**Product**
A benchtop rotary engraving machine with a 24 × 12 inch field, for signs, plaques and tags.

**Who and why**
Sign and trophy shops, and plants that make their own machine tags. Their plates are seldom flat, yet lettering must be equally deep all over.

**Work**
- Plates up to 20 mm thick; up to 20 kg on the table.
- Customers' clamps use DIN 508 M5 nuts for 6 mm slots.
- Depth up to 1 mm, set by hand in steps of 0.03 mm or finer, and held where a plate's surface varies by 2.5 mm.
- Standard top-loading cutters, 6.35 × 165 mm, with an M9 × 0.75 left-hand knob.

**Performance**
- 100 mm/s across the field, 40 mm/s up and down, in steps of 0.01 mm or finer.
- Cutter speed 18,000 rpm.
- One shift a day, indoors, among dry plastic and brass chips.

**Fits**
- A bench space 1,000 wide, 700 deep and 550 mm high, moving parts included.
- Two people carry it: 65 kg at most.
- Our existing controller: three stepper outputs (36 V, 2.8 A, 2,000 steps a turn), 12 V for sensors with four inputs, all on a 25-pin D-sub; 0 to 90 V at 2.8 A on a separate round plug. The machine draws 300 W at most.

**Safety**
- Live parts above 36 V only behind screwed covers; metal parts earthed to IEC 60204-1.
- 25 mm finger gaps (ISO 13854) at moving parts that a hand can reach.

**Volume and cost**
- 60 machines a year.
- Parts and materials at most $4,000 a machine, with hardly any money for tooling.

**Maker**
A small machine builder with CNC mills, lathes, saws and an assembly bench. Nearby firms do casting, moulding, grinding, welding, sheet metal, coating and circuit boards; catalogue parts arrive within days.

# The design

## What the brief asks of the structure

Engraving forces are small. The loads that count are the moving masses, 20 kg of work, and a motor that drives an axis into its stop. I estimate 28 kg for the bridge with its head. Reaching 100 mm/s in 0.05 s takes 28 × 2 = 56 N, plus seal drag and cutting.

Depth is harder. No frame helps if the plate itself varies by 2.5 mm, so depth must be measured from the plate's surface.

## Layout

| Question | Taken | Alternative | Why it loses |
|---|---|---|---|
| What moves front to back? | Bridge over a fixed table | Moving table | A 534 mm table plus 305 mm of travel needs 839 mm; the bench gives 700 |
| How is the bridge driven? | One central screw under the table | A screw at each side | Needs a second screw set, and a fourth motor output or a cross belt |
| What sets depth? | A nose that rides on the plate | Rigid vertical axis | Copies the plate's 2.5 mm into the depth |
| Where is the spindle motor? | On the carriage, with a belt | On the slide | Its 2 kg would add 20 N to the nose |
| What guides X and Y? | 25 mm round shafts held at their ends | Profile rails | Need long, straight machined seats, which the cost target speaks against |

## A bridge that closes under the table

Two 36 mm uprights stand 768 mm apart. A 108 × 62 mm aluminium channel joins them below the table, and a 50 × 10 mm bar joins them on top.

The Y shafts are 540 mm apart. Each side has two ball bushings, 88 mm between centres, in one turned block, so a single bore keeps them in line. The block is pressed through both flanges of the channel.

The shafts' sag, taken as simply supported:

- X: the head's 8.3 kg hangs about 12 mm ahead of the middle, so the front shaft takes about 57 N. 57 × 768³ / (48 × 210,000 × 19,175) = 0.13 mm. A 20 mm shaft would give 0.33 mm.
- Y, with the head at one end: 180 N on one shaft over 459 mm gives 0.09 mm.

The riding nose keeps this sag out of the depth.

## Screws and motors

X and Y use 12.7 mm screws with 10 mm lead. 100 mm/s is then 600 rpm, and a step is 10 / 2,000 = 0.005 mm. A 5 mm lead would need 1,200 rpm, where a stepper has less torque.

| Axis | Needed | Available |
|---|---|---|
| Y | about 56 N plus drag | 2π × 0.65 N m × 0.5 / 0.010 m ≈ 200 N |
| X | 8.3 × 2 = 17 N plus drag | 200 N |
| Z | 16 N to lift slide and float, or up to 29 N against the spring | rated 350 N on a 5 mm lead |
| Spindle | light cuts | 0.1 N m; the belt slips at about 0.12 |

Holding torque raises the thrust to about 370 N on X and Y, and 650 N on Z. A preloaded pair of 708 bearings takes it at one end of each long screw; the other end floats in a 608. The X motor lies in the cross beam's left end, where it hangs 9 mm below the flanges, and drives up through a toothed belt, so no motor stands outside the upright.

## A head that rests on the work

The Z nut sits in a hollow post that passes through an ear of the slide and ends in a plate under it. A spring holds plate and ear together. When the nose lands, the plate runs on downward by up to 6 mm and the slide stays on the work. A sensor reports the surface after 0.3 mm. Running on by 3 mm lets the work rise or fall 3 mm from wherever the nose landed.

The spring has 2 mm wire, a 30 mm mean diameter and 4 coils: 79,000 × 2⁴ / (8 × 30³ × 4) = 1.46 N/mm. It starts at 6.5 × 1.46 = 9.5 N. A knob raises this to about 20 N with the full float left. Further down the float shortens, until the knob's hub locks it for milling.

The nose hangs on a dial with 40 threads an inch. Each of its 25 clicks is 0.635 / 25 = 0.025 mm, and the dial lands on the clamp at a cut of 1.3 mm.

## Spindle and belt

The cutter drops in from above, so the spindle is hollow and its top stays free. A 9,000 rpm brushed motor drives it through a 3 mm round belt. The pitch diameters are 39 + 3 = 42 and 18 + 3 = 21 mm, which doubles the speed. The motor's pulley is a long plain drum, along which the belt walks as the slide moves through 40 mm.

The two 6801 bearings lie below and above the quill's clamp, so clamping doesn't squeeze their seats.

## Materials and processes for sixty machines

Patterns and moulds don't pay at this volume, and a casting would still need every bore machined. I cut from stock and leave large pocket corners for stout cutters.

| Pieces | Material | Process |
|---|---|---|
| Table, rails, uprights, carriage, slide, mounts, belt box, handle | 6061-T6 | Milled; mostly anodised |
| Cross beam | 6061-T6 bar | Sawn, milled; block seats bored in one holding |
| Bushing blocks, bearing cup, the round belt's pulleys | 6061-T6 | Turned |
| Rulers | 5052-H32 | Laser cut and engraved |
| Terminal cover | 6061-T6 | Laser cut, drilled, tapped |
| Covers, chain tray and shelf | DC01 sheet | Laser cut, folded, powder coated |
| Bearing retainers | S235 | Laser cut, zinc plated |
| Quill, shaft, dial, nose, float post | Stainless 303 | Turned; shaft seats ground |
| Tension knob | Brass C360 | Turned, knurled, nickel plated |
| Float spring; pointer | Spring steel; stainless 301 | Coiled; cut and formed |
| Mat; junction board | Rubber; FR4 | Laser cut; etched |
| Splice box | Nylon (PA6) | Milled |

The table is 19 mm thick, relieved by 10 mm between the slots, which saves 5 kg. In steel it would weigh about 24 kg more and take the machine past 65 kg.

Neither anodising nor powder coat conducts. The anodising is masked at the joints of the frame and of the carriage with what is bolted to it, and the bridge cover's coat where it lies on the bare bridge beam.

Bought: steppers, screws with self-adjusting nuts, shafts, bushings, bearings, Z rails, spindle motor, belts, sensors, cable chains and cutter.

## Cables

A board on the rear rail shares out the D-sub's lines. One chain lies on a shelf under the table, the other behind the bridge. The 90 V cable runs apart from the first chain, in a free bow from the front rail to the right upright. Its terminals sit in a pocket of the rear rail, under a screwed cover. At the spindle motor it comes up through the mount into a nylon box, which two screws hold over the splices and the suppressor. The motor's barrel closes the front of this box, but for a gap of 3 mm where the motor's insulated leads pass.

## Building and servicing it

1. Build the rear rail with its handle and the Y drive, then add side rails, shafts, cross beam, front rail and the lower chain; screw down the table.
2. Fit the left upright with the X drive, slide on the carriage, and close the bridge.
3. Add slide, Z drive, spindle, spindle motor and the bridge's chain; join the motor's leads and screw the splice box over them.

To change the round belt, back off four mount screws and lift the motor 2 mm. The brushes unscrew from outside.

## Check against the brief

| Target | Verdict |
|---|---|
| 24 × 12 inch field | Met: 613.5 × 308 mm from the rulers' corner; on plates thinner than 1 mm the nose must keep about 3 mm off the rulers |
| 20 mm work | Met: 23.5 mm between mat and carriage |
| 20 kg on the table | Met if spread: about 0.03 mm sag; a load on one rib sags more |
| Customers' clamps | Met: DIN 650 slots, size 6; the mat comes off first, and clamps must stay under the carriage, 25 mm above the table |
| Depth 1 mm, steps of 0.03 mm | Met: 1.3 mm and 0.025 mm |
| 2.5 mm surface variation | Met: 3 mm each way, up to about 20 N preload |
| Standard cutters | Met: 6.35 mm bore right through, M9 × 0.75 left-hand mouth; a 165 mm cutter stands 49 mm above its knob, with nothing over it |
| 100 and 40 mm/s | Met by the force sums; lost steps to be tested, as there are no encoders |
| 0.01 mm steps | Met: 0.005 mm, and finer on Z |
| 18,000 rpm | Met by ratio; belt slip, and the heat of bearings and motor under the hood, to be tested |
| One shift among chips | To be tested; the bushings are sealed and the ball bearings shielded, but the lead screws lie open, and brushes and belt wear |
| Bench space | Met at rest, without the hood: 852 × 563 × 453 mm, about 890 wide with the cable bow. With the head at its left stop its sensor lead makes this 474 + 468 = 942 mm, and with the bridge at its front stop the depth is about 580 mm; the moving bow is to be tested |
| 65 kg | Met: 53 to 56 kg estimated; the front rail has two hand grips, the rear rail one and a handle, as the D-sub's opening leaves no room for a second grip |
| Controller | Met for three steppers, four sensors and both plugs; open for the hood's switch, as the sensors take all four inputs. The board's own connectors aren't drawn |
| 300 W | To be tested: the spindle may take 90 × 2.8 = 252 W, leaving 48 W for the steppers |
| Covered live parts | Met: the terminals in the base have a screwed cover. At the spindle motor the 90 V splices would have only their insulation, so a screwed box on the motor mount takes them |
| Earthing | To be tested as a whole: coated sheets rely on toothed washers, but none touches the bridge cover, which lies under the end covers, so it earths through its masked underside on the bare bridge beam. The anodised parts bolted to the frame and the carriage earth through their masked joints. The slide meets the carriage only through greased balls, so the test must also show whether it needs an earth lead of its own |
| 25 mm finger gaps | **Missed.** The beam clears the side rails by 25 mm, but it runs only 18 mm below the table, its chain driver passes the right side rail at 6 mm, and with its bushing blocks it closes to 8 mm at the end rails, where the base's sides are open. The carriage closes to 8 mm at the right upright, and the slide's ear passes 2 mm in front of the left one. The round belt and its pulleys have no guard. A hood with an interlocked front must be screwed on to enclose the machine; it has to come off for carrying, as 65 − 56 = 9 kg is little for it |
| 60 a year | Met: no piece needs a mould or pattern |
| $4,000 | Not costed; plain shafts, one Y screw and parts cut from stock serve it |

No axis has a brake. Whether the slide stays up with the power off is also to be tested.

The hood isn't in the model below yet, and it holds up the release. Still open for the hood are its room between the moving cable bow and the limits of the bench space, also while the front opens, the spindle's run-down once the front is opened, and whether the controller's stop circuit can take the front's switch. The machine must be costed with the hood before parts are ordered.

design.py (build123d, millimetres) builds the pieces and their assembly, and ends with product, the parts list, where each made piece names the folder of its shop programs. Its other words: bodies: what moves as one, the first standing still; joins: how the copies of a body hold; joints: a tree, each at 0 in the pose drawn; stops: copies that meet at the end of a range; couples: gears, screws, belts and cables; springs: their two ends; cables: drawn only; order: each copy with the way it comes from, and how far; show: about six seconds of the product at work; bends: pressed aside as the other moves; carries: the load of its use; yearly: how many are made in a year; spec: the ratings, loads, sizes and flows of such a product; drives: what moves each axis; tools: tool points with their payload; unit: two parts of one bought reducer or screw. Part 1 of 4:

FILE: design.py
"""Benchtop rotary engraver with a 24 x 12 inch field: fixed T-slot table, moving bridge, floating belt-driven spindle."""

import math

from build123d import *


# Heights (_Z) count from the table's top. Base sizes count from the table's middle, bridge and head sizes from the bridge's middle plane and the spindle's.

INCH = 25.4
RIGHT, LEFT, REAR, FRONT, UP, DOWN = (1, 0, 0), (-1, 0, 0), (0, 1, 0), (0, -1, 0), (0, 0, 1), (0, 0, -1)
SIDES = (-1, 1)
CORNERS = [(a, b) for a in SIDES for b in SIDES]

# Shop standards
PITCH = {2: 0.4, 3: 0.5, 4: 0.7, 5: 0.8, 6: 1, 8: 1.25, 10: 1.5, 12: 1.5, 16: 1.5}  # M12 and M16 are cable entries, EN 60423
CLEARANCE = {2: 2.4, 3: 3.4, 4: 4.5, 5: 5.5, 6: 6.6, 8: 9}
COUNTERBORE = {3: 6, 4: 7.5, 5: 9.5, 6: 10.5, 8: 14}
LEAD_IN, PRESS = 0.4, 0.01
DOWEL_D, DOWEL_L, DOWEL_HOLE = 5, 16, 9
DOWEL_SLOT_W, DOWEL_SLOT_L = DOWEL_D + 0.03, DOWEL_D + 1  # for the second dowel of each pair
COUNTERSINK = 2.24  # head of an ISO 10642 screw, in diameters
SHEET, BEND_R = 1.2, 1.5
LOCK_WASHER_T = 0.5  # under each M4 screw that holds sheet

# Table, mat and rulers
TABLE_HEIGHT = 151
TABLE_W, TABLE_D, TABLE_T, TABLE_R = 682, 534, 19, 8
SLOT_PITCH = 77.5
SLOT_X = [k * SLOT_PITCH for k in (-4, -3, -2, 0, 2, 3, 4)]
SLOT_THROAT, SLOT_W, SLOT_NECK, SLOT_DEPTH = 6, 11, 6, 11  # DIN 650 T-slot, size 6
TABLE_SCREW_X = [(k - 2.5) * 130.5 for k in range(6)]
TABLE_RIB, TABLE_BAY_Y, TABLE_BAY_DEPTH = 32, (-205, 226), 10
ZERO_X, ZERO_Y = -302.5, 63.5  # the corner between the rulers
MAT_W, MAT_D, MAT_T = 612, 306, 1.5
RULER_W, REAR_RULER_L, SIDE_RULER_L = INCH, 640, 328
RULER_T = MAT_T + 1  # the rulers stand over the mat as a fence for the work
TICK_W, TICK_DEPTH, TICKS = 0.3, 0.3, (12, 3, 5.5, 3, 8.5, 3, 5.5, 3)  # eighths of an inch
REAR_RULER_HOLES = [(k * SLOT_PITCH, 78) for k in (-4, -2, 0, 4, 2)]
SIDE_RULER_HOLES = [(SLOT_X[0], y) for y in (-224.5, -82, 52)]
RULER_SCREWS = REAR_RULER_HOLES[:4] + SIDE_RULER_HOLES

# Base frame
FRONT_RAIL_Y, REAR_RAIL_Y = -229, 250
RAIL_L, RAIL_T, RAIL_H = 676, 20, 120
RAIL_BOTTOM_Z = -TABLE_T - RAIL_H
BASE_FRONT, BASE_REAR = FRONT_RAIL_Y + RAIL_T / 2, REAR_RAIL_Y - RAIL_T / 2
GRIP_X, GRIP_Z, GRIP, GRIP_DEPTH = 145, -64, (160, 50, 12), 14  # blind, so that no finger reaches the cross beam through them
HANDLE_X, HANDLE_Z, HANDLE, HANDLE_SCREW_X, HANDLE_SUNK = 185, -100, (140, 36, 16), 60, 22  # on the rear rail, where the D-sub's opening leaves no room for a grip
SIDE_RAIL_X, SIDE_RAIL_W, SIDE_RAIL_T, SIDE_RAIL_L = 264, 40, 15, BASE_REAR - BASE_FRONT  # 25 under the cross beam: a finger's gap, ISO 13854
SIDE_RAIL_Z, SIDE_SCREW_X = RAIL_BOTTOM_Z + SIDE_RAIL_T / 2, 11
FOOT_X, FOOT_D, FOOT_H = 294, 32, TABLE_HEIGHT + RAIL_BOTTOM_Z

# Guides: 25 h6 shafts in KH2540 ball bushings
SHAFT_D, BUSHING_BORE, BUSHING_D, BUSHING_L, SHAFT_PASS = 24.99, 25, 35, 40, 28
BUSHING_SEAT = 128  # two bushings and their spacer
Y_SHAFT_X, Y_SHAFT_Z, Y_SHAFT_SEAT, Y_SHAFT_THREAD = 270, -72, 8, 16
X_SHAFT_Y, X_SHAFT_Z, X_SHAFT_SEAT = 30, 62, 32
Y_SHAFT_L = SIDE_RAIL_L + 2 * Y_SHAFT_SEAT
X_RANGE, Y_RANGE, Z_RANGE, FLOAT_TRAVEL = (-48, 570), (-270, 43), (-2, 38), 6
BUMPER_D, BUMPER_H, HOME_BUMPER_H = 15, 8, 12  # each can give 6 before anything hard meets
Y_BUMPER, X_BUMPER = (36, -78), (30, 34)  # x, z on the cross beam; y, z on the carriage

# Sensors: each nose stands free of its mount, and the home targets pass it sideways
SENSOR_L, SENSOR_W, SENSOR_H, SENSOR_NOSE, SENSOR_GRIP = 20, 7, 12, 5, 9
SENSOR_HOLES, SENSOR_SLOT, SENSOR_RANGE, SENSOR_GAP = (9, 16), 2, 2, 1
HOME_LEAD, SURFACE_LEAD = 3, 0.3  # how far before its stop an axis finds home; how far the float opens until the surface is signalled

# Drive parts that the axes share
STEPPER_W, STEPPER_L, STEPPER_EAR, STEPPER_HOLES, STEPPER_PILOT = 56.4, 56, 5, 47.14, 38.1  # NEMA 23
STUB_D, STUB_FLAT, STEPPER_SHAFT = 6.35, 2.7, 21
X_TAKE_UP, Z_TAKE_UP, NIP = 4, 1, 0.3  # how far each belt's motor can be shifted; how far a bearing pair stands proud for its retainer to clamp it
STEPPER_SCREWS = [(a * STEPPER_HOLES / 2, b * STEPPER_HOLES / 2) for a, b in CORNERS]
JOURNAL_D, BEARING_D, BEARING_W, BEARING_PASS, SPACER_T, LOCK_NUT_T = 8, 22, 7, 18, 2, 4  # bearings 608 and 708
THRUST_WALL = 2 * BEARING_W + SPACER_T
STUB_FROM = THRUST_WALL + LOCK_NUT_T
RETAINER_D, RETAINER_T, RETAINER_SCREWS = 44, 3, [(12 * a, 12 * b) for a, b in CORNERS]
SCREW_D, LEAD, Z_SCREW_D, Z_LEAD = 12.7, 10, 9.5, 5
NUT_D, NUT_L, NUT_NOSE, NUT_NOSE_PITCH, NUT_NOSE_L = 26, 36, 20, 1.5, 12
NUT_DIMPLE, NUT_WALL = 1.5, 18  # for the set screw that locks a nut; from the nut's axis down to the face where that screw goes in
PULLEY_TEETH, PULLEY_D, PULLEY_L, PULLEY_HUB, PULLEY_HUB_D, JOURNAL_FLAT = 20, 18.34, 15, 5.5, 16, 3.5  # GT3
COUPLING_D, COUPLING_L, COUPLING_HUB, COUPLING_SCREWS = 25, 30, 10, (5, 25)

# Y drive
Y_SCREW_Z = -85
Y_MOUNT_W, Y_MOUNT_H, Y_MOUNT_FLANGE, Y_MOUNT_L, Y_MOUNT_BORE = 96, 58, 18, 59, 30
Y_MOUNT_SCREW_X, Y_MOUNT_SCREW_Z = 39, 18
BLOCK_L, BLOCK_COLLAR_D, BLOCK_SEATS = BUSHING_SEAT + 2, 46, (42, 41)  # seats in the cross beam's rear and front flange
BRACKET_W, BRACKET_T, BRACKET_Y, BRACKET_SCREW_X, BRACKET_DOWEL_X, BRACKET_PAD = 70, 16, -31, 27, 15, (84, 20, 0.5)

# Bridge
BRIDGE_Y, BRIDGE_D, SPAN = 113, 108, 768
CROSS_TOP_Z, CROSS_H, CROSS_WALL = -37, 62, 12
CROSS_WEB_Z, CROSS_BOTTOM_Z, CROSS_INSIDE = CROSS_TOP_Z - CROSS_WALL, CROSS_TOP_Z - CROSS_H, BRIDGE_D - 2 * CROSS_WALL
CROSS_NOTCH_W, CROSS_NOTCH_Z, CROSS_CABLE_X = 50, -60, -322
BRACKET_TOP_Z = CROSS_WEB_Z + BRACKET_PAD[2]
CROSS_END_SCREWS = [(s * y, z) for y, z in ((26, -43), (48, -84)) for s in SIDES]
CROSS_END_DOWELS = [(s * 48, -58) for s in SIDES]
UPRIGHT_T, UPRIGHT_TOP_Z, UPRIGHT_EDGE = 36, 86, 4
UPRIGHT_HEEL_Y, UPRIGHT_HEEL_Z = 36, -110
UPRIGHT_POCKET_W, X_SCREW_Z, X_MOTOR_Z, X_MOTOR_RECESS = 30, 43, -80, 11
MOTOR_PLATE_W, MOTOR_PLATE_T, MOTOR_PLATE_SCREW_Y, MOTOR_PLATE_SUNK = 58, 8, 23, 9
CABLE_IN_Z, CABLE_OUT_Z = -28, 20
SHAFT_LOCK_X = (7.5, 26.5)  # from the upright's inner face
TARGET_Z, TARGET_HEAD = X_SHAFT_Z + BUSHING_BORE / 2 + 16, 5  # the left upright's outer front shaft lock is a cap screw, whose head is the X home target
COVER_Y, COVER_W, COVER_H, COVER_L = 12.5, 56, 11, 824
BEAM_W, BEAM_T, BEAM_SCREW_X = 50, 10, (8, 21.5)
COVER_TOP_Z = UPRIGHT_TOP_Z + BEAM_T + SHEET
END_COVER_W, END_COVER_LAP, END_COVER_INSET, END_COVER_SCREW_Y = 54, 24.5, 18, 21
SKIRT_W, SKIRT_BOTTOM_Z, SKIRT_SCREW_Y, SKIRT_SCREW_Z = 76, -98, 32.5, -20

# X cable chain and tray
LINK_PITCH, LINK_W, LINK_H, LINK_ROOM, LINK_GAP, LINK_BEND = 19, 24.5, 15, (19, 12), 4.4, 30
X_LINKS, X_BOW_AT = 47, 38  # all; the first of the bow
LYING_LINKS, CARRIED_LINKS = 22, 2  # those that never leave the tray; those that stay straight at the carriage's clamp
CHAIN_X, CHAIN_Y, CHAIN_TOP_Z = 388, 72, 160.96
CHAIN_RISE = LINK_PITCH / math.sin(math.radians(LINK_BEND / 2))
CHAIN_Z = CHAIN_TOP_Z - LINK_H / 2 - CHAIN_RISE
TONGUE_L, TONGUE_T, ANCHOR_SCREWS = 16, 2.5, [(-9, 5 * s) for s in SIDES]
CHAIN_END_SCREWS = [(LINK_PITCH - x, y) for x, y in ANCHOR_SCREWS]
TRAY_W, TRAY_L, TRAY_TOP_Z, TRAY_FLOOR_Z = 33.5, SPAN + 2 * UPRIGHT_T, 87, CHAIN_Z - LINK_H / 2
TRAY_SCREW_X, TRAY_SCREW_Z = (16, 25), 81
STRIP_L, STRIP_GRIP, STRIP_WALL, STRIP_NIP = 27, 4, 1, 0.1  # on the end of the tray's floor, where the cables come over it
CLAMP_X, CLAMP_L, CLAMP_Y, CLAMP_SCREWS = -27.5, 20, (52, 88), [(-4, 56), (4, 56)]
CLAMP_H, CLAMP_DEPTH, CLAMP_LUG_W, CLAMP_LUG_H, CLAMP_PLAY = 20, LINK_H + 0.1, 10, 1.5, 0.2

# Y cable chain: it lies on its side on a shelf, and a bar under the cross beam drives it
Y_LINKS, Y_BOW_AT = 16, 2
DRIVER_X, DRIVER_BOTTOM_Z, DRIVER_SUNK = (226, 238), RAIL_BOTTOM_Z + 3, 7
DRIVER_SCREWS = [(sum(DRIVER_X) / 2, s * (BRIDGE_D - CROSS_WALL) / 2) for s in SIDES]
Y_CHAIN_AT, ANCHOR_GAP = (DRIVER_X[0] - LINK_H / 2 - CHAIN_RISE, 7, RAIL_BOTTOM_Z + LINK_W / 2), 3
Y_CHAIN_END_Y = Y_CHAIN_AT[1] + LINK_PITCH * (Y_LINKS - 1 - 2 * Y_BOW_AT - 180 / LINK_BEND) - BRIDGE_Y
SHELF_X, SHELF_Y, SHELF_H = (Y_CHAIN_AT[0] - LINK_H / 2 - ANCHOR_GAP, SIDE_RAIL_X + 10), (-215, 170), 25
SHELF_SCREW_Y = [-195 + 115 * k for k in range(4)]
BEAM_HOLE_AT, BEAM_HOLE = (DRIVER_X[0] - LINK_H / 2, 24), 30

# Screwed cable clips
CLIP_D, BUNDLE_D, CLIP_W, CLIP_WALL = 6, 13, 10, 1
RAIL_CLIPS = [(15, y - BASE_FRONT) for y in (100, -100)]
BEAM_CLIPS, BEAM_BUNDLE_AT = [(x, 14.5) for x in (120, -40, -200)], (322, 25)
SHELF_BUNDLE_AT, DRIVER_BUNDLE_AT, UPRIGHT_CLIP_AT = (159, 60), (41, -105), (-44, 76.5)

# Carriage
HEAD_X = -259
CARRIAGE_W, CARRIAGE_D = 130, 103
CARRIAGE_Z = (25, 132)  # its underside clears a 3/4 inch plaque on the mat
CHANNEL_W, LEDGE_Z, WINDOW_W, WINDOW_H = 59, 82.5, 63, 17
SIGHT_W, SIGHT_Y, SIGHT_Z = 45, (-23, -10), 68  # opening in the channel's floor
MOTOR_NOTCH_X, MOTOR_NOTCH_Y = -44, -10
WIRE_WELL = (-50, -27)
WIRE_HOLE_AT, WIRE_HOLE_D, WIRE_WELL_Z = (-28, 126), 7, 119
Z_RAIL_X, Z_RAIL_W, Z_RAIL_HOLES = 39, 15, (44.5, 104.5)  # profile rail, size 15
LAND_H = 1  # a land between the rails; each is pushed against its edge
Z_BLOCK_W, Z_BLOCK_H, Z_BLOCK_L, Z_BLOCK_Z, Z_BLOCK_SCREWS = 34, 28, 56.6, 55.5, [(13 * a, 13 * b) for a, b in CORNERS]
Z_BLOCK_THREAD, Z_STOP_Z, Z_STOP_HOLE = 5, 35, DOWEL_D - 3 * PRESS

# Z drive
Z_SCREW_X, Z_SCREW_Y, Z_BELT_CENTRES, Z_SCREW_END_Z = -75, -71, 90, 100
Z_MOTOR_Y = Z_SCREW_Y + Z_BELT_CENTRES
BOX_W, BOX_Y, BOX_Z, BOX_R, LID_T = 63, (-87, 52), (161, 194), 4, 3
BOX_FLOOR, BOX_CAVITY_W = 9, 26
CUP_PILOT, CUP_PILOT_DEPTH, CUP_PLAY = 28, 6, 0.02  # the cup's collar sits in a bore that is cut in line with the lower bearing's seat
LID_SCREWS = [(27 * s, y) for y in (BOX_Y[0] + 6, BOX_Y[1] - 6) for s in SIDES]
Z_BEARING_Z = BOX_Z[0] + 1.5
Z_PULLEY_Z = Z_BEARING_Z + BEARING_W + SPACER_T
CUP_D, CUP_Z = 25, Z_PULLEY_Z + PULLEY_L + SPACER_T
Z_SCREW_TOP_Z = CUP_Z + BEARING_W - NIP
RISER_X, RISER_Y, RISER_BOTTOM_Z = (-20, 10), (-50, -10), 102
RISER_SCREWS, RISER_DOWELS, BOX_SCREW_Y = [(-44, 108), (-16, 124)], [(-44, 124), (-16, 108)], (-43, -17)
WIRE_CLIP_AT = (-57, 188)

# Slide and float
SPINDLE_Y, BELT_CENTRES = -87.5, 108.5
SLIDE_X, SLIDE_Y, SLIDE_Z = (-78, 62), (SPINDLE_Y, -54), (11, 85.5)
EAR_R, EAR_Z, EAR_FROM_X = 15, 58, -62  # left of this, the slide's back passes in front of the upright
PLATE_X, PLATE_T, PLATE_STEP = (-25, 15), 24, 4
GUIDE_PIN_AT, GUIDE_PIN_L, GUIDE_HOLE = (-15, 7), 40, DOWEL_D + 0.05
SLIDE_SCREW_HEAD, SLIDE_SCREW_SUNK = 8, 4.5
BLOCK_FACE_Y, BLOCK_POCKET_W, BLOCK_ROOF = -CARRIAGE_D / 2 - Z_BLOCK_H, 40, 1.5
POST_D, POST_SHANK, POST_TOP_Z, POST_THREAD_Z = 20, 18, BOX_Z[0] - Z_RANGE[1], 92
POST_STUD, POST_STUD_L, POST_COLLAR_D, POST_COLLAR_Z, POST_RELIEF, POST_NECK = 10, 15, 24, 118, 2, 18.6
Z_NUT_D, Z_NUT_L, Z_NUT_DIMPLE, Z_NUT_LOCK_Z = 16, 20, 1, (POST_COLLAR_Z + POST_TOP_Z) / 2
KNOB_D, KNOB_Z = 38, (115, 122)
KNOB_HUB, KNOB_THREAD_L, POST_PLAY = 16, 12, 0.5
SPRING_D, SPRING_WIRE, SPRING_COILS, SPRING_FREE = 32, 2, 4, 36

# Spindle
MOTOR_Y = SPINDLE_Y + BELT_CENTRES
CAP_W, CAP_Z, CAP_WING, CAP_NOSE = 80, (30, 52), -16.5, -21
CAP_BACK = -0.1  # the cap lands on the slide once it has nipped the quill so far
CAP_SCREWS, CAP_SUNK = [(34 * s, z) for z in (35.5, 46.5) for s in SIDES], 8
QUILL_D, QUILL_Z, QUILL_FLANGE_D = INCH, (16, 72), 32
QUILL_LOCKS, QUILL_LOCK_Z = (203, 238), 65.5
SPINDLE_D, SPINDLE_BEARING_D, SPINDLE_BEARING_W = 12, 21, 5  # bearing 6801, clearance C3
SPINDLE_BEARING_Z = (18, 57.5)  # one below the clamp and one above it
QUILL_BORE, QUILL_LIP, SPINDLE_LAND, SPINDLE_TOP_D = SPINDLE_BEARING_D + 0.01, 18, SPINDLE_D - 0.1, SPINDLE_D - 0.02
SPINDLE_Z = (12, 108.5)
COLLAR_D, SLINGER_D = 14.5, QUILL_LIP - 0.5
QUILL_NUT_D, QUILL_NUT_PILOT, WAVE_T = 22, 20.8, 0.5
STACK_TOP_Z = SPINDLE_BEARING_Z[1] + SPINDLE_BEARING_W
LAND_Z = (SPINDLE_BEARING_Z[0] + SPINDLE_BEARING_W + 1, SPINDLE_BEARING_Z[1] - 1)  # the shaft is eased between its seats
SPINDLE_ROUNDS = [(SPINDLE_D, SPINDLE_BEARING_Z[0], LAND_Z[0]), (SPINDLE_LAND, *LAND_Z), (SPINDLE_D, LAND_Z[1], STACK_TOP_Z), (SPINDLE_TOP_D, STACK_TOP_Z, SPINDLE_Z[1])]
CUTTER_D, CUTTER_L, CUT_DEPTH = 6.35, 165, 0.3  # a 1/4 x 6 1/2 inch top-loading cutter
MOUTH_D, MOUTH_PITCH, MOUTH_L, MOUTH_CORE_Z = 9, 0.75, 8, 95  # left-hand thread for the cutter's knob
CUTTER_KNOB_D, CUTTER_KNOB_H = 15, 9
NOSE_Z, NOSE_HOLE, NOSE_FLAT, NOSE_D, NOSE_BORE, CHIP_WINDOW_D, CHIP_WINDOW_Z = 2, 3, 4.6, 11, 8, 4, 5.6
NOSE_LAND_Z = NOSE_Z + 0.5
DIAL_D, DIAL_Z, DIAL_THREAD, DIAL_PITCH, DIAL_CLICKS = 31, (10.5, 29), 25, INCH / 40, 25
FLUTE_D, FLUTE_DEPTH, FLUTE_L = 4, 0.3, 8  # flanks of 34 degrees
DIAL_RANGE = (-180, 360 * (CAP_Z[0] - DIAL_Z[1]) / DIAL_PITCH)  # for a cut of 0 to 1.3 deep; then it lands on the cap
RING_THREAD, RING_PITCH, RING_CORE, RING_BORE, NOSE_FLANGE = 28, 0.75, 27.2, 22, 1.2
POINTER_ANGLE, POINTER_T, POINTER_R, POINTER_W, POINTER_SCREW_R = 210, 0.15, 0.8, 4.4, 23
POINTER_FOOT_R, POINTER_TIP_R, POINTER_LEG, POINTER_BEND, POINTER_POINT = 26, 15.22, 7.5, 68, (4.5, 0.4)
LOCK_ANGLE, LOCK_POST_R, LOCK_Z, THUMB_SCREW_L, LOCK_POST_SCREWS = -55, 23.5, 19.3, 22, [(20.5, -7), (27, -7)]
BELT_D, SPINDLE_PULLEY_ROOT, MOTOR_PULLEY_D = 3, 18, 39
BELT_Z = 103  # with the slide right down, the belt still runs level over the bridge cover
SPINDLE_PULLEY_D, SPINDLE_FLAT, SPINDLE_FLAT_Z, PIN_HOLE = 24, 5.5, 90, (2, 8, 225)  # the hole in its top: size, radius, angle
MOTOR_PULLEY_Z, MOTOR_FLAT_Z = (98.5, 149, 156.5), 152.75
MOTOR_D, MOTOR_L, BELL_L, MOTOR_PILOT, MOTOR_SHAFT_L = 68, 134, 25, 25, 40
MOTOR_SCREWS = [(17.7 * a, 17.7 * b) for a, b in CORNERS]
MOUNT_W, MOUNT_TOP_Z, MOUNT_T, MOUNT_LEG, MOUNT_SCREWS = 77, 167, 6, (11.5, 58), [(33.5 * a, 23.5 * b) for a, b in CORNERS]
MOUNT_WIRE_D, MOUNT_WIRE_HOLES = 8, [(15, 46)]
MOUNT_EARTH_AT = (-20, 46)
SUPPRESSOR_AT, SUPPRESSOR_D, SUPPRESSOR_H = (-2, 46), 16, 20  # it stands behind the motor
SPLICE_BOX, SPLICE_BOX_WALL, SPLICE_BOX_EAR, SPLICE_BOX_GAP = (56, 57, 30), 2, 3, 3  # width, rear edge and height; the motor's leads pass through the gap round its barrel
SPLICE_BOX_SCREWS = [(33 * s, 46) for s in SIDES]

# Connections in the base
BOARD_X, BOARD_Z, BOARD_W, BOARD_H, BOARD_T, BOARD_GAP = 160, -57, 120, 70, 1.6, 3
BOARD_SCREWS = [(s * x, y) for x, y in ((52, -30), (37, 30)) for s in SIDES]
HEADERS = {"x motor": (-22, 19), "z motor": (0, 19), "y motor": (22, 19), "y home": (-48, 25), "head": (50, 25)}  # side entry; their leads leave downward
Y_CABLE_AT, CABLE_HOLE = (75, -118), 20  # a motor's plug passes through the hole
# The 90 V terminals lie in a pocket of the rear rail, under a screwed cover
TERMINAL_X, TERMINAL_Z, TERMINAL_POCKET, TERMINAL_COVER = 318, -98, (24, 64), (30, 80, 5)
TERMINAL_SCREWS, SOCKET_Z, EARTH_Z, GLAND_Z = [(0, 36 * s) for s in SIDES], -80, -101, -118
PANEL_T, GLAND_ROOM = 8, 26  # the wall that socket and gland are screwed into; room for the gland's spanner
BOND_AT, BRIDGE_BOND_Z = (175, -125), -55  # ends of the bridge's earth lead, on the rear rail and in the right upright


# ---- Features


def toward(at, out, x=None):
    """A place whose z axis points along out."""
    return Plane(at, x_dir=x, z_dir=out).location


def polar(r, angle, z=0):
    return (r * math.cos(math.radians(angle)), r * math.sin(math.radians(angle)), z)


def outline(*corners):
    """A sketch through corners (x, y) or (x, y, radius)."""
    with BuildSketch() as sketch:
        Polygon(*[c[:2] for c in corners], align=None)
        for x, y, radius in (c for c in corners if len(c) == 3):
            fillet(sketch.vertices().sort_by_distance((x, y, 0))[0], radius)
    return sketch.sketch


def oblong(length, width):
    with BuildSketch() as sketch:
        SlotOverall(length, width)
    return sketch.sketch


def slab(x, y, z, radius=0, along=Axis.Z, mode=Mode.ADD):
    """A block between two x, two y and two z, with its edges along one axis rounded."""
    block = Solid.make_box(*(max(v) - min(v) for v in (x, y, z)), Plane((min(x), min(y), min(z))))
    add(block.fillet(radius, block.edges().filter_by(along)) if radius else block, mode=mode)


def pocket(x, y, z, radius=0, along=Axis.Z):
    slab(x, y, z, radius, along, Mode.SUBTRACT)


def about(width, middle=0):
    return (middle - width / 2, middle + width / 2)


def turned(*profile):
    """A body of revolution about z through (diameter, z)."""
    revolve(Plane.XZ * outline(*[(d / 2, z) for d, z in profile]), Axis.Z)


def rod(at, out, d, length, mode=Mode.ADD):
    with Locations(toward(at, out)):
        Cylinder(d / 2, length, align=(Align.CENTER, Align.CENTER, Align.MIN), mode=mode)


def drilled(points, out, d, depth, lead=0):
    """Holes into a face that looks along out; lead chamfers their mouths."""
    below = (Align.CENTER, Align.CENTER, Align.MAX)
    with Locations(*[toward(p, out) for p in points]):
        Cylinder(d / 2, depth, align=below, mode=Mode.SUBTRACT)
        if lead:
            Cone(d / 2, d / 2 + lead, lead, align=below, mode=Mode.SUBTRACT)


def seat(points, out, d, depth):
    drilled(points, out, d, depth, LEAD_IN)


def dowel_seats(hole, slot, out, depth=DOWEL_HOLE):
    """A reamed hole places the piece; a slot that points at it clocks the piece, whatever the distance between the two dowels."""
    seat([hole], out, DOWEL_D, depth)
    mouth = Plane(slot, x_dir=Vector(slot) - Vector(hole), z_dir=out)
    extrude(mouth * oblong(DOWEL_SLOT_L, DOWEL_SLOT_W), -depth, mode=Mode.SUBTRACT)
    extrude(mouth * oblong(DOWEL_SLOT_L + 2 * LEAD_IN, DOWEL_SLOT_W + 2 * LEAD_IN), -LEAD_IN, taper=45, mode=Mode.SUBTRACT)


def tapped(points, out, d, depth):
    """Blind threads, with the core hole three pitches deeper."""
    drilled(points, out, d, depth)
    drilled(points, out, d - PITCH[d], depth + 3 * PITCH[d])


def screw_holes(points, out, d, depth, sunk=0):
    drilled(points, out, CLEARANCE[d], depth)
    if sunk:
        drilled(points, out, COUNTERBORE[d], sunk)


def countersunk(points, out, d, depth):
    drilled(points, out, CLEARANCE[d], depth, (COUNTERSINK * d - CLEARANCE[d]) / 2)


def hex_socket(z, across, depth):
    with BuildSketch(Plane.XY.offset(z)) as key:
        RegularPolygon(across / 2, 6, major_radius=False)
    extrude(key.sketch, -depth, mode=Mode.SUBTRACT)


def on(place, points):
    """Points of a hole pattern, carried to a place."""
    return [(place * Pos(*p)).position for p in points]


def thrust_seat(end):
    """The seat of a lead screw's bearing pair, with the threads for its retainer."""
    out = -Plane(end).z_dir
    seat([end.position], out, BEARING_D, 2 * BEARING_W - NIP)
    drilled([end.position], out, BEARING_PASS, THRUST_WALL)
    tapped(on(end, RETAINER_SCREWS), out, 4, 9)


def stepper_face(face, wall, take_up=0):
    """Pilot, shaft hole and threads for a NEMA 23 motor."""
    out = -Plane(face).z_dir
    seat([face.position], out, STEPPER_PILOT + take_up, 2)
    drilled([face.position], out, 12, wall)
    tapped(on(face, STEPPER_SCREWS), out, 4, 9)


def sensor_threads(place):
    tapped(on(place, [(x, 0) for x in SENSOR_HOLES]), Plane(place).z_dir, 3, 8.5)


# ---- Datums

BASE = Pos(0, 0, TABLE_HEIGHT)
BRIDGE = BASE * Pos(0, BRIDGE_Y, 0)
HEAD = BRIDGE * Pos(HEAD_X, 0, 0)
SPINDLE = HEAD * Pos(0, SPINDLE_Y, 0)
MOTOR = HEAD * Pos(0, MOTOR_Y, 0)
BOX = HEAD * Pos(Z_SCREW_X, 0, 0)
FLOAT = BOX * Pos(0, Z_SCREW_Y, 0)
Y_MOUNT = BASE * Pos(0, BASE_REAR, Y_SCREW_Z)
UPRIGHTS = {s: BRIDGE * Pos(s * SPAN / 2, 0, 0) for s in SIDES}

# Screw shoulders, motor faces and sensors, each on the piece that carries it
Y_END, Y_FACE = toward((0, -Y_MOUNT_L, 0), REAR, DOWN), toward((0, 0, 0), FRONT, DOWN)
X_END, X_FACE = toward((0, 0, X_SCREW_Z), LEFT, REAR), toward((-X_MOTOR_RECESS, 0, X_MOTOR_Z), LEFT, DOWN)
Z_FACE = toward((0, Z_MOTOR_Y, BOX_Z[0]), UP, LEFT)
Y_HOME = toward((DRIVER_X[1] + SENSOR_GAP - SIDE_RAIL_X, BRIDGE_Y + BRIDGE_D / 2 + Y_RANGE[1] - HOME_LEAD - BASE_FRONT, SIDE_RAIL_T / 2), UP, RIGHT)
X_HOME = toward((RISER_X[0], -X_SHAFT_Y, TARGET_Z + TARGET_HEAD + SENSOR_GAP), LEFT, UP)
Z_HOME = toward((RISER_X[0], Z_SCREW_Y + EAR_R + SENSOR_GAP, SLIDE_Z[1] + Z_RANGE[1] - HOME_LEAD), LEFT, REAR)
SURFACE_Z = EAR_Z - SENSOR_RANGE + SURFACE_LEAD
SURFACE = toward((PLATE_X[0], 0, SURFACE_Z), LEFT, DOWN)
Y_ANCHOR = toward(Y_CHAIN_AT, RIGHT, FRONT)


# ---- Table and base


def make_table():
    with BuildPart() as table:
        slab(about(TABLE_W), about(TABLE_D), (-TABLE_T, 0), TABLE_R)
        for x in SLOT_X:
            pocket(about(SLOT_THROAT, x), about(TABLE_D), (-SLOT_NECK, 0))
            pocket(about(SLOT_W, x), about(TABLE_D), (-SLOT_DEPTH, -SLOT_NECK))
        for left, right in zip(SLOT_X, SLOT_X[1:]):
            pocket((left + TABLE_RIB / 2, right - TABLE_RIB / 2), TABLE_BAY_Y, (-TABLE_T, TABLE_BAY_DEPTH - TABLE_T), 12)
        screws = [(x, y, 0) for y in (FRONT_RAIL_Y, REAR_RAIL_Y) for x in TABLE_SCREW_X]
        countersunk(screws, UP, 6, TABLE_T)
    return table.part


def make_mat():
    with BuildPart() as mat:
        slab((0, MAT_W), (-MAT_D, 0), (0, MAT_T), 1)
    return mat.part


def ticks(length):
    """Place and length of each tick along a ruler."""
    step = INCH / len(TICKS)
    return [(k * step, TICKS[k % len(TICKS)]) for k in range(1, int((length - 2) / step) + 1)]


def make_rear_ruler():
    with BuildPart() as ruler:
        slab((-RULER_W, REAR_RULER_L), (0, RULER_W), (0, RULER_T))
        screw_holes([(x - ZERO_X, y - ZERO_Y, RULER_T) for x, y in REAR_RULER_HOLES], UP, 5, RULER_T)
        with BuildSketch(Plane.XY.offset(RULER_T)):
            add([Pos(x, length / 2) * Face.make_rect(TICK_W, length) for x, length in ticks(REAR_RULER_L)])
        extrude(amount=-TICK_DEPTH, mode=Mode.SUBTRACT)
    return ruler.part


def side_ticks():
    """The side ruler's ticks, leaving out those level with its screw holes."""
    return [(y, length) for y, length in ticks(SIDE_RULER_L) if all(abs(ZERO_Y - y - hole) > 3.5 for _, hole in SIDE_RULER_HOLES)]


def make_side_ruler():
    with BuildPart() as ruler:
        slab((-RULER_W, 0), (-SIDE_RULER_L, 0), (0, RULER_T))
        screw_holes([(x - ZERO_X, y - ZERO_Y, RULER_T) for x, y in SIDE_RULER_HOLES], UP, 5, RULER_T)
        with BuildSketch(Plane.XY.offset(RULER_T)):
            add([Pos(-length / 2, -y) * Face.make_rect(length, TICK_W) for y, length in side_ticks()])
        extrude(amount=-TICK_DEPTH, mode=Mode.SUBTRACT)
    return ruler.part


def end_rail(inward, grips):
    """What the front and rear rails share; inward is the sign of y toward the table's middle."""
    face = inward * RAIL_T / 2
    slab(about(RAIL_L), about(RAIL_T), (RAIL_BOTTOM_Z, -TABLE_T))
    for side in grips:
        pocket(about(GRIP[0], side * GRIP_X), (-face, inward * GRIP_DEPTH - face), about(GRIP[1], GRIP_Z), GRIP[2], Axis.Y)
    tapped([(x, 0, -TABLE_T) for x in TABLE_SCREW_X], UP, 6, 14)
    tapped([(s * FOOT_X, 0, RAIL_BOTTOM_Z) for s in SIDES], DOWN, 8, 18)
    shafts = [(s * Y_SHAFT_X, face, Y_SHAFT_Z) for s in SIDES]
    seat(shafts, (0, inward, 0), BUSHING_BORE, Y_SHAFT_SEAT)
    screw_holes(shafts, (0, inward, 0), 8, RAIL_T)
    screw_holes([(a * SIDE_RAIL_X + b * SIDE_SCREW_X, -face, SIDE_RAIL_Z) for a, b in CORNERS], (0, -inward, 0), 6, RAIL_T, 6.5)


def make_front_rail():
    with BuildPart() as rail:
        end_rail(1, SIDES)
        seat([(0, RAIL_T / 2, Y_SCREW_Z)], REAR, BEARING_D - PRESS, BEARING_W)
        drilled([(0, RAIL_T / 2, Y_SCREW_Z)], REAR, BEARING_PASS, 12)
        drilled([(TERMINAL_X, -RAIL_T / 2, GLAND_Z)], FRONT, GLAND_ROOM, RAIL_T - PANEL_T)
        drilled([(TERMINAL_X, -RAIL_T / 2, GLAND_Z)], FRONT, 12, RAIL_T)  # M12 x 1.5, which the gland's thread fills
    return rail.part


def make_rear_rail():
    face = -RAIL_T / 2
    with BuildPart() as rail:
        end_rail(-1, [-1])
        pocket(about(STEPPER_W + 2.6), about(RAIL_T), about(STEPPER_W + 2.6, Y_SCREW_Z), 5.5, Axis.Y)
        screw_holes([(a * Y_MOUNT_SCREW_X, -face, Y_SCREW_Z + b * Y_MOUNT_SCREW_Z) for a, b in CORNERS], REAR, 6, RAIL_T, 6.5)
        dowel_seats(*[(s * Y_MOUNT_SCREW_X, face, Y_SCREW_Z) for s in SIDES], FRONT)
        pocket(about(72, BOARD_X), about(RAIL_T), about(28, BOARD_Z), 5.5, Axis.Y)  # takes the hood of a D-sub 25 plug
        tapped([(BOARD_X - x, face, BOARD_Z - y) for x, y in BOARD_SCREWS], FRONT, 3, 7)
        seat([(Y_CABLE_AT[0], -face, Y_CABLE_AT[1])], REAR, CABLE_HOLE, RAIL_T)
        pocket(about(TERMINAL_POCKET[0], TERMINAL_X), (face, -face - PANEL_T), about(TERMINAL_POCKET[1], TERMINAL_Z), 5.5, Axis.Y)
        drilled([(TERMINAL_X, face, SOCKET_Z)], FRONT, 16, RAIL_T)  # M16 x 1.5 for the spindle socket
        drilled([(TERMINAL_X, face, EARTH_Z)], FRONT, 4, RAIL_T)  # M4
        tapped([(TERMINAL_X + x, face, TERMINAL_Z + z) for x, z in TERMINAL_SCREWS], FRONT, 3, 7)
        tapped([(BOND_AT[0], face, BOND_AT[1])], FRONT, 4, 9)
        tapped([(HANDLE_X + s * HANDLE_SCREW_X, -face, HANDLE_Z) for s in SIDES], REAR, 6, 12)
    return rail.part


def make_handle():
    """A bow that stands out no farther than the Y stepper. Its screws go in from outside, as the junction board lies behind the rail."""
    (width, out, height), foot, bar = HANDLE, 20, 10
    side, inner = width / 2, width / 2 - foot
    with BuildPart() as handle:
        bow = outline((-side, 0), (-side, out, 4), (side, out, 4), (side, 0), (inner, 0), (inner, out - bar, 8), (-inner, out - bar, 8), (-inner, 0))
        extrude(Plane.XY * bow, height / 2, both=True)
        for end in (0, -1):
            chamfer(handle.faces().sort_by(Axis.Z)[end].edges(), 2)
        screw_holes([(s * HANDLE_SCREW_X, out, 0) for s in SIDES], REAR, 6, out, HANDLE_SUNK)
    return handle.part


def make_terminal_cover():
    width, height, thickness = TERMINAL_COVER
    with BuildPart() as cover:
        slab(about(width), about(height), (0, thickness), 4)
        screw_holes(TERMINAL_SCREWS, DOWN, 3, thickness)
        drilled([(0, GLAND_Z - TERMINAL_Z)], DOWN, 12, thickness)  # M12 x 1.5 for the gland
    return cover.part


def make_side_rail():
    with BuildPart() as rail:
        slab(about(SIDE_RAIL_W), (0, SIDE_RAIL_L), about(SIDE_RAIL_T))
        for y, out in ((0, FRONT), (SIDE_RAIL_L, REAR)):
            tapped([(s * SIDE_SCREW_X, y, 0) for s in SIDES], out, 6, 14)
        holes = RAIL_CLIPS + [(0, y - BASE_FRONT) for y in SHELF_SCREW_Y]
        drilled([(x, y, SIDE_RAIL_T / 2) for x, y in holes], UP, 4, SIDE_RAIL_T)  # M4
        sensor_threads(Y_HOME)
    return rail.part


def make_chain_shelf():
    (wall, edge), floor, top = SHELF_X, RAIL_BOTTOM_Z, RAIL_BOTTOM_Z + SHELF_H
    with BuildPart() as shelf:
        section = outline((edge, floor), (wall, floor, BEND_R), (wall, top), (wall - SHEET, top), (wall - SHEET, floor - SHEET, BEND_R + SHEET), (edge, floor - SHEET))
        extrude(Plane.XZ.offset(-SHELF_Y[0]) * section, SHELF_Y[1] - SHELF_Y[0], dir=REAR)
        screw_holes([(x, y, floor) for x, y in (SHELF_BUNDLE_AT, *[(SIDE_RAIL_X, y) for y in SHELF_SCREW_Y])], UP, 4, SHEET)
        screw_holes([(wall, p.Y, p.Z) for p in on(Y_ANCHOR, ANCHOR_SCREWS)], RIGHT, 3, SHEET)
    return shelf.part


def make_y_motor_mount():
    with BuildPart() as mount:
        slab(about(Y_MOUNT_W), (-Y_MOUNT_FLANGE, 0), about(Y_MOUNT_H), 3, Axis.Y)
        rod((0, 0, 0), FRONT, RETAINER_D, Y_MOUNT_L)
        drilled([(0, 0, 0)], REAR, Y_MOUNT_BORE, Y_MOUNT_L - THRUST_WALL)
        stepper_face(Y_FACE, Y_MOUNT_FLANGE)
        thrust_seat(Y_END)
        drilled([(a * Y_MOUNT_SCREW_X, 0, b * Y_MOUNT_SCREW_Z) for a, b in CORNERS], REAR, 6, Y_MOUNT_FLANGE)  # M6
        seat([(s * Y_MOUNT_SCREW_X, 0, 0) for s in SIDES], REAR, DOWEL_D, DOWEL_HOLE)
        keyholes = on(Y_END, [(Y_MOUNT_H / 2, 0, STUB_FROM + 1 + z) for z in COUPLING_SCREWS])
        drilled(keyholes, DOWN, 5.5, Y_MOUNT_H / 2)  # a key reaches the coupling's screws
    return mount.part


def make_bearing_retainer():
    with BuildPart() as retainer:
        rod((0, 0, 0), UP, RETAINER_D, RETAINER_T)
        drilled([(0, 0, 0)], DOWN, BEARING_PASS, RETAINER_T)
        screw_holes(RETAINER_SCREWS, DOWN, 4, RETAINER_T)
    return retainer.part


# ---- Bridge


def make_cross_beam():
    with BuildPart() as beam:
        slab(about(SPAN), about(BRIDGE_D), (CROSS_BOTTOM_Z, CROSS_TOP_Z))
        pocket(about(SPAN), about(CROSS_INSIDE), (CROSS_BOTTOM_Z, CROSS_WEB_Z))
        pocket(about(CROSS_NOTCH_W), about(BRIDGE_D), (CROSS_BOTTOM_Z, CROSS_NOTCH_Z))
        pocket(about(BRACKET_PAD[0]), about(BRACKET_PAD[1], BRACKET_Y), (CROSS_WEB_Z, BRACKET_TOP_Z), 6.5)
        screw_holes([(s * BRACKET_SCREW_X, BRACKET_Y, CROSS_TOP_Z) for s in SIDES], UP, 5, CROSS_WALL, 5.5)
        dowel_seats(*[(s * BRACKET_DOWEL_X, BRACKET_Y, CROSS_TOP_Z) for s in SIDES], UP, CROSS_WALL)
        seat([(CROSS_CABLE_X, 0, CROSS_TOP_Z)], UP, CABLE_HOLE, CROSS_WALL)
        seat([(*BEAM_HOLE_AT, CROSS_TOP_Z)], UP, BEAM_HOLE, CROSS_WALL)
        drilled([(x, y, CROSS_TOP_Z) for x, y in (*BEAM_CLIPS, BEAM_BUNDLE_AT)], UP, 4, CROSS_WALL)  # M4
        tapped([(x, y, CROSS_BOTTOM_Z) for x, y in DRIVER_SCREWS], DOWN, 4, 12)
        bores = [(s * Y_SHAFT_X, BRIDGE_D / 2, Y_SHAFT_Z) for s in SIDES]
        seat(bores, REAR, BLOCK_SEATS[0], CROSS_WALL)
        drilled(bores, REAR, BLOCK_SEATS[1], BRIDGE_D)
        for s in SIDES:
            drilled([(Y_BUMPER[0], s * BRIDGE_D / 2, Y_BUMPER[1])], (0, s, 0), 4, CROSS_WALL)  # M4 for the bumper
            tapped([(s * SPAN / 2, y, z) for y, z in CROSS_END_SCREWS], (s, 0, 0), 6, 14)
            seat([(s * SPAN / 2, y, z) for y, z in CROSS_END_DOWELS], (s, 0, 0), DOWEL_D, DOWEL_HOLE)
    return beam.part


def make_bushing_block():
    """One bore holds both bushings of a side in line. It is pressed through both flanges of the cross beam, up to its collar."""
    collar, (rear, front) = BLOCK_L - BRIDGE_D, (d + 2 * PRESS for d in BLOCK_SEATS)
    step = collar + CROSS_WALL
    with BuildPart() as block:
        turned((0, 0), (BLOCK_COLLAR_D, 0), (BLOCK_COLLAR_D, collar), (rear, collar), (rear, step - 0.5), (front, step),
               (front, BLOCK_L - 1), (front - 2, BLOCK_L), (0, BLOCK_L))
        seat([(0, 0, 0)], DOWN, BUSHING_D - PRESS, BUSHING_SEAT)
        drilled([(0, 0, 0)], DOWN, SHAFT_PASS, BLOCK_L)
    return block.part


def make_nut_bracket():
    top, half = BRACKET_TOP_Z - Y_SCREW_Z, BRACKET_W / 2
    with BuildPart() as bracket:
        shape = outline((-half, top), (-half, 16, 4), (-14, -NUT_WALL, 8), (14, -NUT_WALL, 8), (half, 16, 4), (half, top))
        extrude(Plane.XZ * shape, BRACKET_T / 2, both=True)
        drilled([(0, BRACKET_T / 2, 0)], REAR, NUT_NOSE, BRACKET_T)  # M20 x 1.5 for the nut's nose
        drilled([(0, (BRACKET_T - NUT_NOSE_L) / 2, -NUT_WALL)], DOWN, 4, NUT_WALL)  # M4
        tapped([(s * BRACKET_SCREW_X, 0, top) for s in SIDES], UP, 5, 12)
        seat([(s * BRACKET_DOWEL_X, 0, top) for s in SIDES], UP, DOWEL_D, DOWEL_HOLE)
    return bracket.part


def make_chain_driver():
    """It carries the Y chain's moving end, and its outer face is the Y home target."""
    with BuildPart() as driver:
        slab(DRIVER_X, about(BRIDGE_D), (DRIVER_BOTTOM_Z, CROSS_BOTTOM_Z))
        screw_holes([(x, y, DRIVER_BOTTOM_Z) for x, y in DRIVER_SCREWS], DOWN, 4, CROSS_BOTTOM_Z - DRIVER_BOTTOM_Z, DRIVER_SUNK)
        drilled([(DRIVER_X[0], Y_CHAIN_END_Y + x, Y_CHAIN_AT[2] + y) for x, y in CHAIN_END_SCREWS], LEFT, 3, DRIVER_X[1] - DRIVER_X[0])  # M3
        drilled([(DRIVER_X[0], *DRIVER_BUNDLE_AT)], LEFT, 4, DRIVER_X[1] - DRIVER_X[0])  # M4
    return driver.part


def upright(side):
    """What both uprights share. The inner face is x = 0, and side is the sign of x outward."""
    half, outer, out, inward = BRIDGE_D / 2, side * UPRIGHT_T, (side, 0, 0), (-side, 0, 0)
    with BuildPart() as plate:
        shape = outline((-half, CROSS_BOTTOM_Z), (-UPRIGHT_HEEL_Y, UPRIGHT_HEEL_Z), (UPRIGHT_HEEL_Y, UPRIGHT_HEEL_Z), (half, CROSS_BOTTOM_Z),
                        (half, UPRIGHT_TOP_Z), (3 - half, UPRIGHT_TOP_Z), (-half, UPRIGHT_TOP_Z - 3))
        extrude(Plane.YZ * shape, UPRIGHT_T, dir=out)
        chamfer(plate.faces().sort_by(Axis((0, 0, 0), out))[-1].edges(), UPRIGHT_EDGE)
        with BuildSketch(Plane.YZ.offset(outer)):
            with Locations((0, (X_SCREW_Z + X_MOTOR_Z) / 2)):
                SlotCenterToCenter(X_SCREW_Z - X_MOTOR_Z, UPRIGHT_POCKET_W, rotation=90)
        extrude(amount=UPRIGHT_T - THRUST_WALL, dir=inward, mode=Mode.SUBTRACT)
        seat([(0, s * X_SHAFT_Y, X_SHAFT_Z) for s in SIDES], inward, BUSHING_BORE, X_SHAFT_SEAT)
        drilled([(side * x, s * X_SHAFT_Y, UPRIGHT_TOP_Z) for x in SHAFT_LOCK_X for s in SIDES], UP, 5, UPRIGHT_TOP_Z - X_SHAFT_Z)  # M5
        screw_holes([(outer, y, z) for y, z in CROSS_END_SCREWS], out, 6, UPRIGHT_T, 12)
        dowel_seats(*[(0, y, z) for y, z in CROSS_END_DOWELS], inward)
        tapped([(side * x, COVER_Y, UPRIGHT_TOP_Z) for x in BEAM_SCREW_X], UP, 5, 9.5)
        tapped([(side * x, half, TRAY_SCREW_Z) for x in TRAY_SCREW_X], REAR, 4, 9)
        tapped([(outer, COVER_Y + s * SKIRT_SCREW_Y, SKIRT_SCREW_Z) for s in SIDES], out, 4, 9)
    return plate.part


def make_left_upright():
    blank, recess = upright(-1), MOTOR_PLATE_W + 1
    with BuildPart() as plate:
        add(blank)
        pocket((-X_MOTOR_RECESS - MOTOR_PLATE_T, 0), about(recess), (UPRIGHT_HEEL_Z - 10, X_MOTOR_Z + (recess + X_TAKE_UP) / 2), 5.5, Axis.X)
        for s in SIDES:
            for width, depth in ((CLEARANCE[5], UPRIGHT_T), (11, MOTOR_PLATE_SUNK)):
                pocket((-UPRIGHT_T, depth - UPRIGHT_T), about(width, s * MOTOR_PLATE_SCREW_Y), about(width + X_TAKE_UP, X_MOTOR_Z), width / 2 - 0.1, Axis.X)
        thrust_seat(X_END)
        drilled([(-STUB_FROM - PULLEY_HUB / 2, BRIDGE_D / 2, X_SCREW_Z)], REAR, 5.5, BRIDGE_D / 2)  # a key reaches the pulley's set screw
    return plate.part


def make_x_motor_plate():
    """It slides in the left upright to tighten the belt. With its two screws out, it comes away with motor and pulley."""
    with BuildPart() as plate:
        slab(about(MOTOR_PLATE_W), about(MOTOR_PLATE_W), (0, MOTOR_PLATE_T), 5)
        stepper_face(Pos(0, 0, 0), MOTOR_PLATE_T)
        drilled([(0, s * MOTOR_PLATE_SCREW_Y) for s in SIDES], DOWN, 5, MOTOR_PLATE_T)  # M5
    return plate.part


def make_right_upright():
    blank = upright(1)
    with BuildPart() as plate:
        add(blank)
        seat([(0, 0, X_SCREW_Z)], LEFT, BEARING_D - PRESS, BEARING_W)
        drilled([(0, 0, X_SCREW_Z)], LEFT, BEARING_PASS, 12)
        pocket((0, UPRIGHT_T), about(26), about(24, CABLE_IN_Z + 4), 5.5, Axis.X)
        pocket((THRUST_WALL, UPRIGHT_T), (0, BRIDGE_D / 2), about(24, CABLE_OUT_Z))
        tapped([(UPRIGHT_T, *UPRIGHT_CLIP_AT), (THRUST_WALL, 0, BRIDGE_BOND_Z)], RIGHT, 4, 9)
    return plate.part

COVER_SCREWS = [(a * (SPAN / 2 + UPRIGHT_T - END_COVER_INSET), b * END_COVER_SCREW_Y) for a, b in CORNERS]
BEAM_SCREWS = [(s * (SPAN / 2 + x), 0) for s in SIDES for x in BEAM_SCREW_X]
TRAY_SCREWS = [s * (SPAN / 2 + x) for s in SIDES for x in TRAY_SCREW_X]


def make_bridge_beam():
    with BuildPart() as beam:
        slab(about(COVER_L), about(BEAM_W), (-BEAM_T, 0))
        screw_holes(BEAM_SCREWS, UP, 5, BEAM_T, 5.5)
        drilled(COVER_SCREWS, UP, 4, BEAM_T)  # M4
    return beam.part


def channel_section(width, height):
    """Sheet bent to a U whose back lies on the x axis."""
    out, inside = width / 2, width / 2 - SHEET
    return outline((-out, height), (-out, 0, BEND_R + SHEET), (out, 0, BEND_R + SHEET), (out, height),
                   (inside, height), (inside, SHEET, BEND_R), (-inside, SHEET, BEND_R), (-inside, height))


def make_bridge_cover():
    with BuildPart() as cover:
        extrude(Plane.YZ * channel_section(COVER_W, COVER_H), COVER_L / 2, both=True)
        screw_holes(COVER_SCREWS, DOWN, 4, SHEET)
    return cover.part


TRAY_Y, TRAY_Z = (BRIDGE_D + TRAY_W) / 2, TRAY_FLOOR_Z - SHEET


def make_chain_tray():
    with BuildPart() as tray:
        extrude(Plane.YZ * channel_section(TRAY_W, TRAY_TOP_Z - TRAY_Z), TRAY_L / 2, both=True)
        screw_holes([(x, -TRAY_W / 2, TRAY_SCREW_Z - TRAY_Z) for x in TRAY_SCREWS], FRONT, 4, SHEET)
        drilled([(x, TRAY_W / 2, TRAY_SCREW_Z - TRAY_Z) for x in TRAY_SCREWS], REAR, 6, SHEET)  # for the key
        screw_holes([(CHAIN_X - x, CHAIN_Y - TRAY_Y + y) for x, y in ANCHOR_SCREWS], DOWN, 3, SHEET)
    return tray.part


def skirt_outline():
    """Half of the end cover's upright leg: (y, z below the cover's top)."""
    return [(END_COVER_W / 2, -20), (SKIRT_W / 2, -32, 4), (SKIRT_W / 2, SKIRT_BOTTOM_Z - COVER_TOP_Z, 6)]


def make_end_cover():
    bottom = SKIRT_BOTTOM_Z - COVER_TOP_Z
    half = [(END_COVER_W / 2, 5), *skirt_outline()]
    with BuildPart() as cover:
        section = outline((-END_COVER_LAP, 0), (0, 0, BEND_R), (0, bottom), (SHEET, bottom), (SHEET, SHEET, BEND_R + SHEET), (-END_COVER_LAP, SHEET))
        extrude(Plane.XZ * section, SKIRT_W, both=True)
        extrude(Plane.YZ * outline(*half, *[(-y, *rest) for y, *rest in half[::-1]]), 2 * END_COVER_LAP, both=True, mode=Mode.INTERSECT)
        fillet(cover.edges().filter_by(Axis.Z).group_by(Axis.X)[0], 6)
        screw_holes([(-END_COVER_INSET, s * END_COVER_SCREW_Y) for s in SIDES], DOWN, 4, SHEET)
        screw_holes([(0, s * SKIRT_SCREW_Y, SKIRT_SCREW_Z - COVER_TOP_Z) for s in SIDES], LEFT, 4, SHEET)
    return cover.part


# ---- Carriage and Z drive


def make_carriage():
    side, front, top = CARRIAGE_W / 2, -CARRIAGE_D / 2, CARRIAGE_Z[1]
    with BuildPart() as carriage:
        slab(about(CARRIAGE_W), about(CARRIAGE_D), CARRIAGE_Z)
        slab(about(2 * Z_RAIL_X - Z_RAIL_W), (front - LAND_H, front), CARRIAGE_Z)
        pocket(about(CHANNEL_W), (front - LAND_H, -front), (LEDGE_Z, top))
        pocket(about(SIGHT_W), SIGHT_Y, (SIGHT_Z, LEDGE_Z), 6.4)
        pocket(about(CARRIAGE_W), about(WINDOW_W, COVER_Y), (LEDGE_Z, LEDGE_Z + WINDOW_H), 4.5, Axis.X)
        pocket((-CARRIAGE_W, MOTOR_NOTCH_X), (MOTOR_NOTCH_Y, CARRIAGE_D), (LEDGE_Z, top), 8.5)
        pocket(about(17, WIRE_WELL[0]), about(11, WIRE_WELL[1]), (WIRE_WELL_Z, top), 5.4)
        drilled([(-side, *WIRE_HOLE_AT)], LEFT, WIRE_HOLE_D, 12)
        shafts = [(side, s * X_SHAFT_Y, X_SHAFT_Z) for s in SIDES]
        seat(shafts, RIGHT, BUSHING_D - PRESS, BUSHING_SEAT)
        drilled(shafts, RIGHT, SHAFT_PASS, CARRIAGE_W)
        nut = [(-side, 0, X_SCREW_Z)]
        drilled(nut, LEFT, NUT_D + 1, NUT_L)
        drilled(nut, LEFT, NUT_NOSE, NUT_L + NUT_NOSE_L + 3)  # M20 x 1.5 for the nut's nose
        drilled(nut, LEFT, NUT_NOSE - NUT_NOSE_PITCH, CARRIAGE_W)
        drilled([(NUT_L + NUT_NOSE_L / 2 - side, 0, CARRIAGE_Z[0])], DOWN, 4, NUT_WALL)  # M4
        tapped([(s * Z_RAIL_X, front, z) for s in SIDES for z in Z_RAIL_HOLES], FRONT, 4, 8)
        seat([(0, front - LAND_H, Z_STOP_Z)], FRONT, Z_STOP_HOLE, DOWEL_HOLE)
        tapped([(x, MOTOR_Y + y, top) for x, y in MOUNT_SCREWS], UP, 4, 11.5)
        tapped([(-side, y, z) for y, z in RISER_SCREWS], LEFT, 5, 12)
        seat([(-side, y, z) for y, z in RISER_DOWELS], LEFT, DOWEL_D, DOWEL_HOLE)
        for s in SIDES:
            tapped([(s * side, *X_BUMPER)], (s, 0, 0), 4, 10)
    return carriage.part


def make_riser():
    face, thickness = RISER_X[1], RISER_X[1] - RISER_X[0]
    with BuildPart() as riser:
        slab(RISER_X, RISER_Y, (RISER_BOTTOM_Z, BOX_Z[0]))
        screw_holes([(face, y, z) for y, z in RISER_SCREWS], RIGHT, 5, thickness)
        dowel_seats(*[(face, y, z) for y, z in RISER_DOWELS], RIGHT)
        drilled([(face, *WIRE_HOLE_AT)], RIGHT, WIRE_HOLE_D, thickness)
        tapped([(0, y, BOX_Z[0]) for y in BOX_SCREW_Y], UP, 5, 13)
        seat([(0, sum(BOX_SCREW_Y) / 2, BOX_Z[0])], UP, DOWEL_D, DOWEL_HOLE)
        sensor_threads(X_HOME)
        sensor_threads(Z_HOME)
    return riser.part


def make_belt_box():
    floor = BOX_Z[0] + BOX_FLOOR
    with BuildPart() as box:
        slab(about(BOX_W), BOX_Y, BOX_Z, BOX_R)
        with BuildSketch(Plane.XY.offset(floor)):
            with Locations((0, Z_SCREW_Y + Z_BELT_CENTRES / 2)):
                SlotCenterToCenter(Z_BELT_CENTRES, BOX_CAVITY_W, rotation=90)
        extrude(amount=BOX_Z[1] - floor, mode=Mode.SUBTRACT)
        seat([(0, Z_SCREW_Y, BOX_Z[1])], UP, CUP_PILOT, CUP_PILOT_DEPTH)
        seat([(0, Z_SCREW_Y, floor)], UP, BEARING_D - PRESS, floor - Z_BEARING_Z)
        drilled([(0, Z_SCREW_Y, floor)], UP, BEARING_PASS, BOX_FLOOR)
        stepper_face(Z_FACE, BOX_FLOOR, Z_TAKE_UP)
        screw_holes([(0, y, floor) for y in BOX_SCREW_Y], UP, 5, BOX_FLOOR)
        seat([(0, sum(BOX_SCREW_Y) / 2, BOX_Z[0])], DOWN, DOWEL_D, BOX_FLOOR)
        tapped([(x, y, BOX_Z[1]) for x, y in LID_SCREWS], UP, 3, 7)
        drilled([(-BOX_W / 2, y, Z_PULLEY_Z + PULLEY_HUB / 2) for y in (Z_SCREW_Y, Z_MOTOR_Y)], LEFT, 5.5, BOX_W / 2)  # for the key
    return box.part


def make_box_lid():
    with BuildPart() as lid:
        slab(about(BOX_W), BOX_Y, (0, LID_T), BOX_R)
        seat([(0, Z_SCREW_Y)], DOWN, CUP_D, LID_T)
        screw_holes(LID_SCREWS, DOWN, 3, LID_T)
    return lid.part


def make_bearing_cup():
    """It is pressed into the lid from below, and its collar centres it in the belt box."""
    under_lid, top, d, collar = BOX_Z[1] - CUP_Z, BEARING_W + 2, CUP_D + 3 * PRESS, CUP_PILOT - CUP_PLAY
    with BuildPart() as cup:
        turned((0, 0), (collar - 2 * LEAD_IN, 0), (collar, LEAD_IN), (collar, under_lid), (d, under_lid), (d, top - LEAD_IN), (d - 2 * LEAD_IN, top), (0, top))
        seat([(0, 0, 0)], DOWN, BEARING_D - PRESS, BEARING_W)
        drilled([(0, 0, 0)], DOWN, 14, top)
    return cup.part
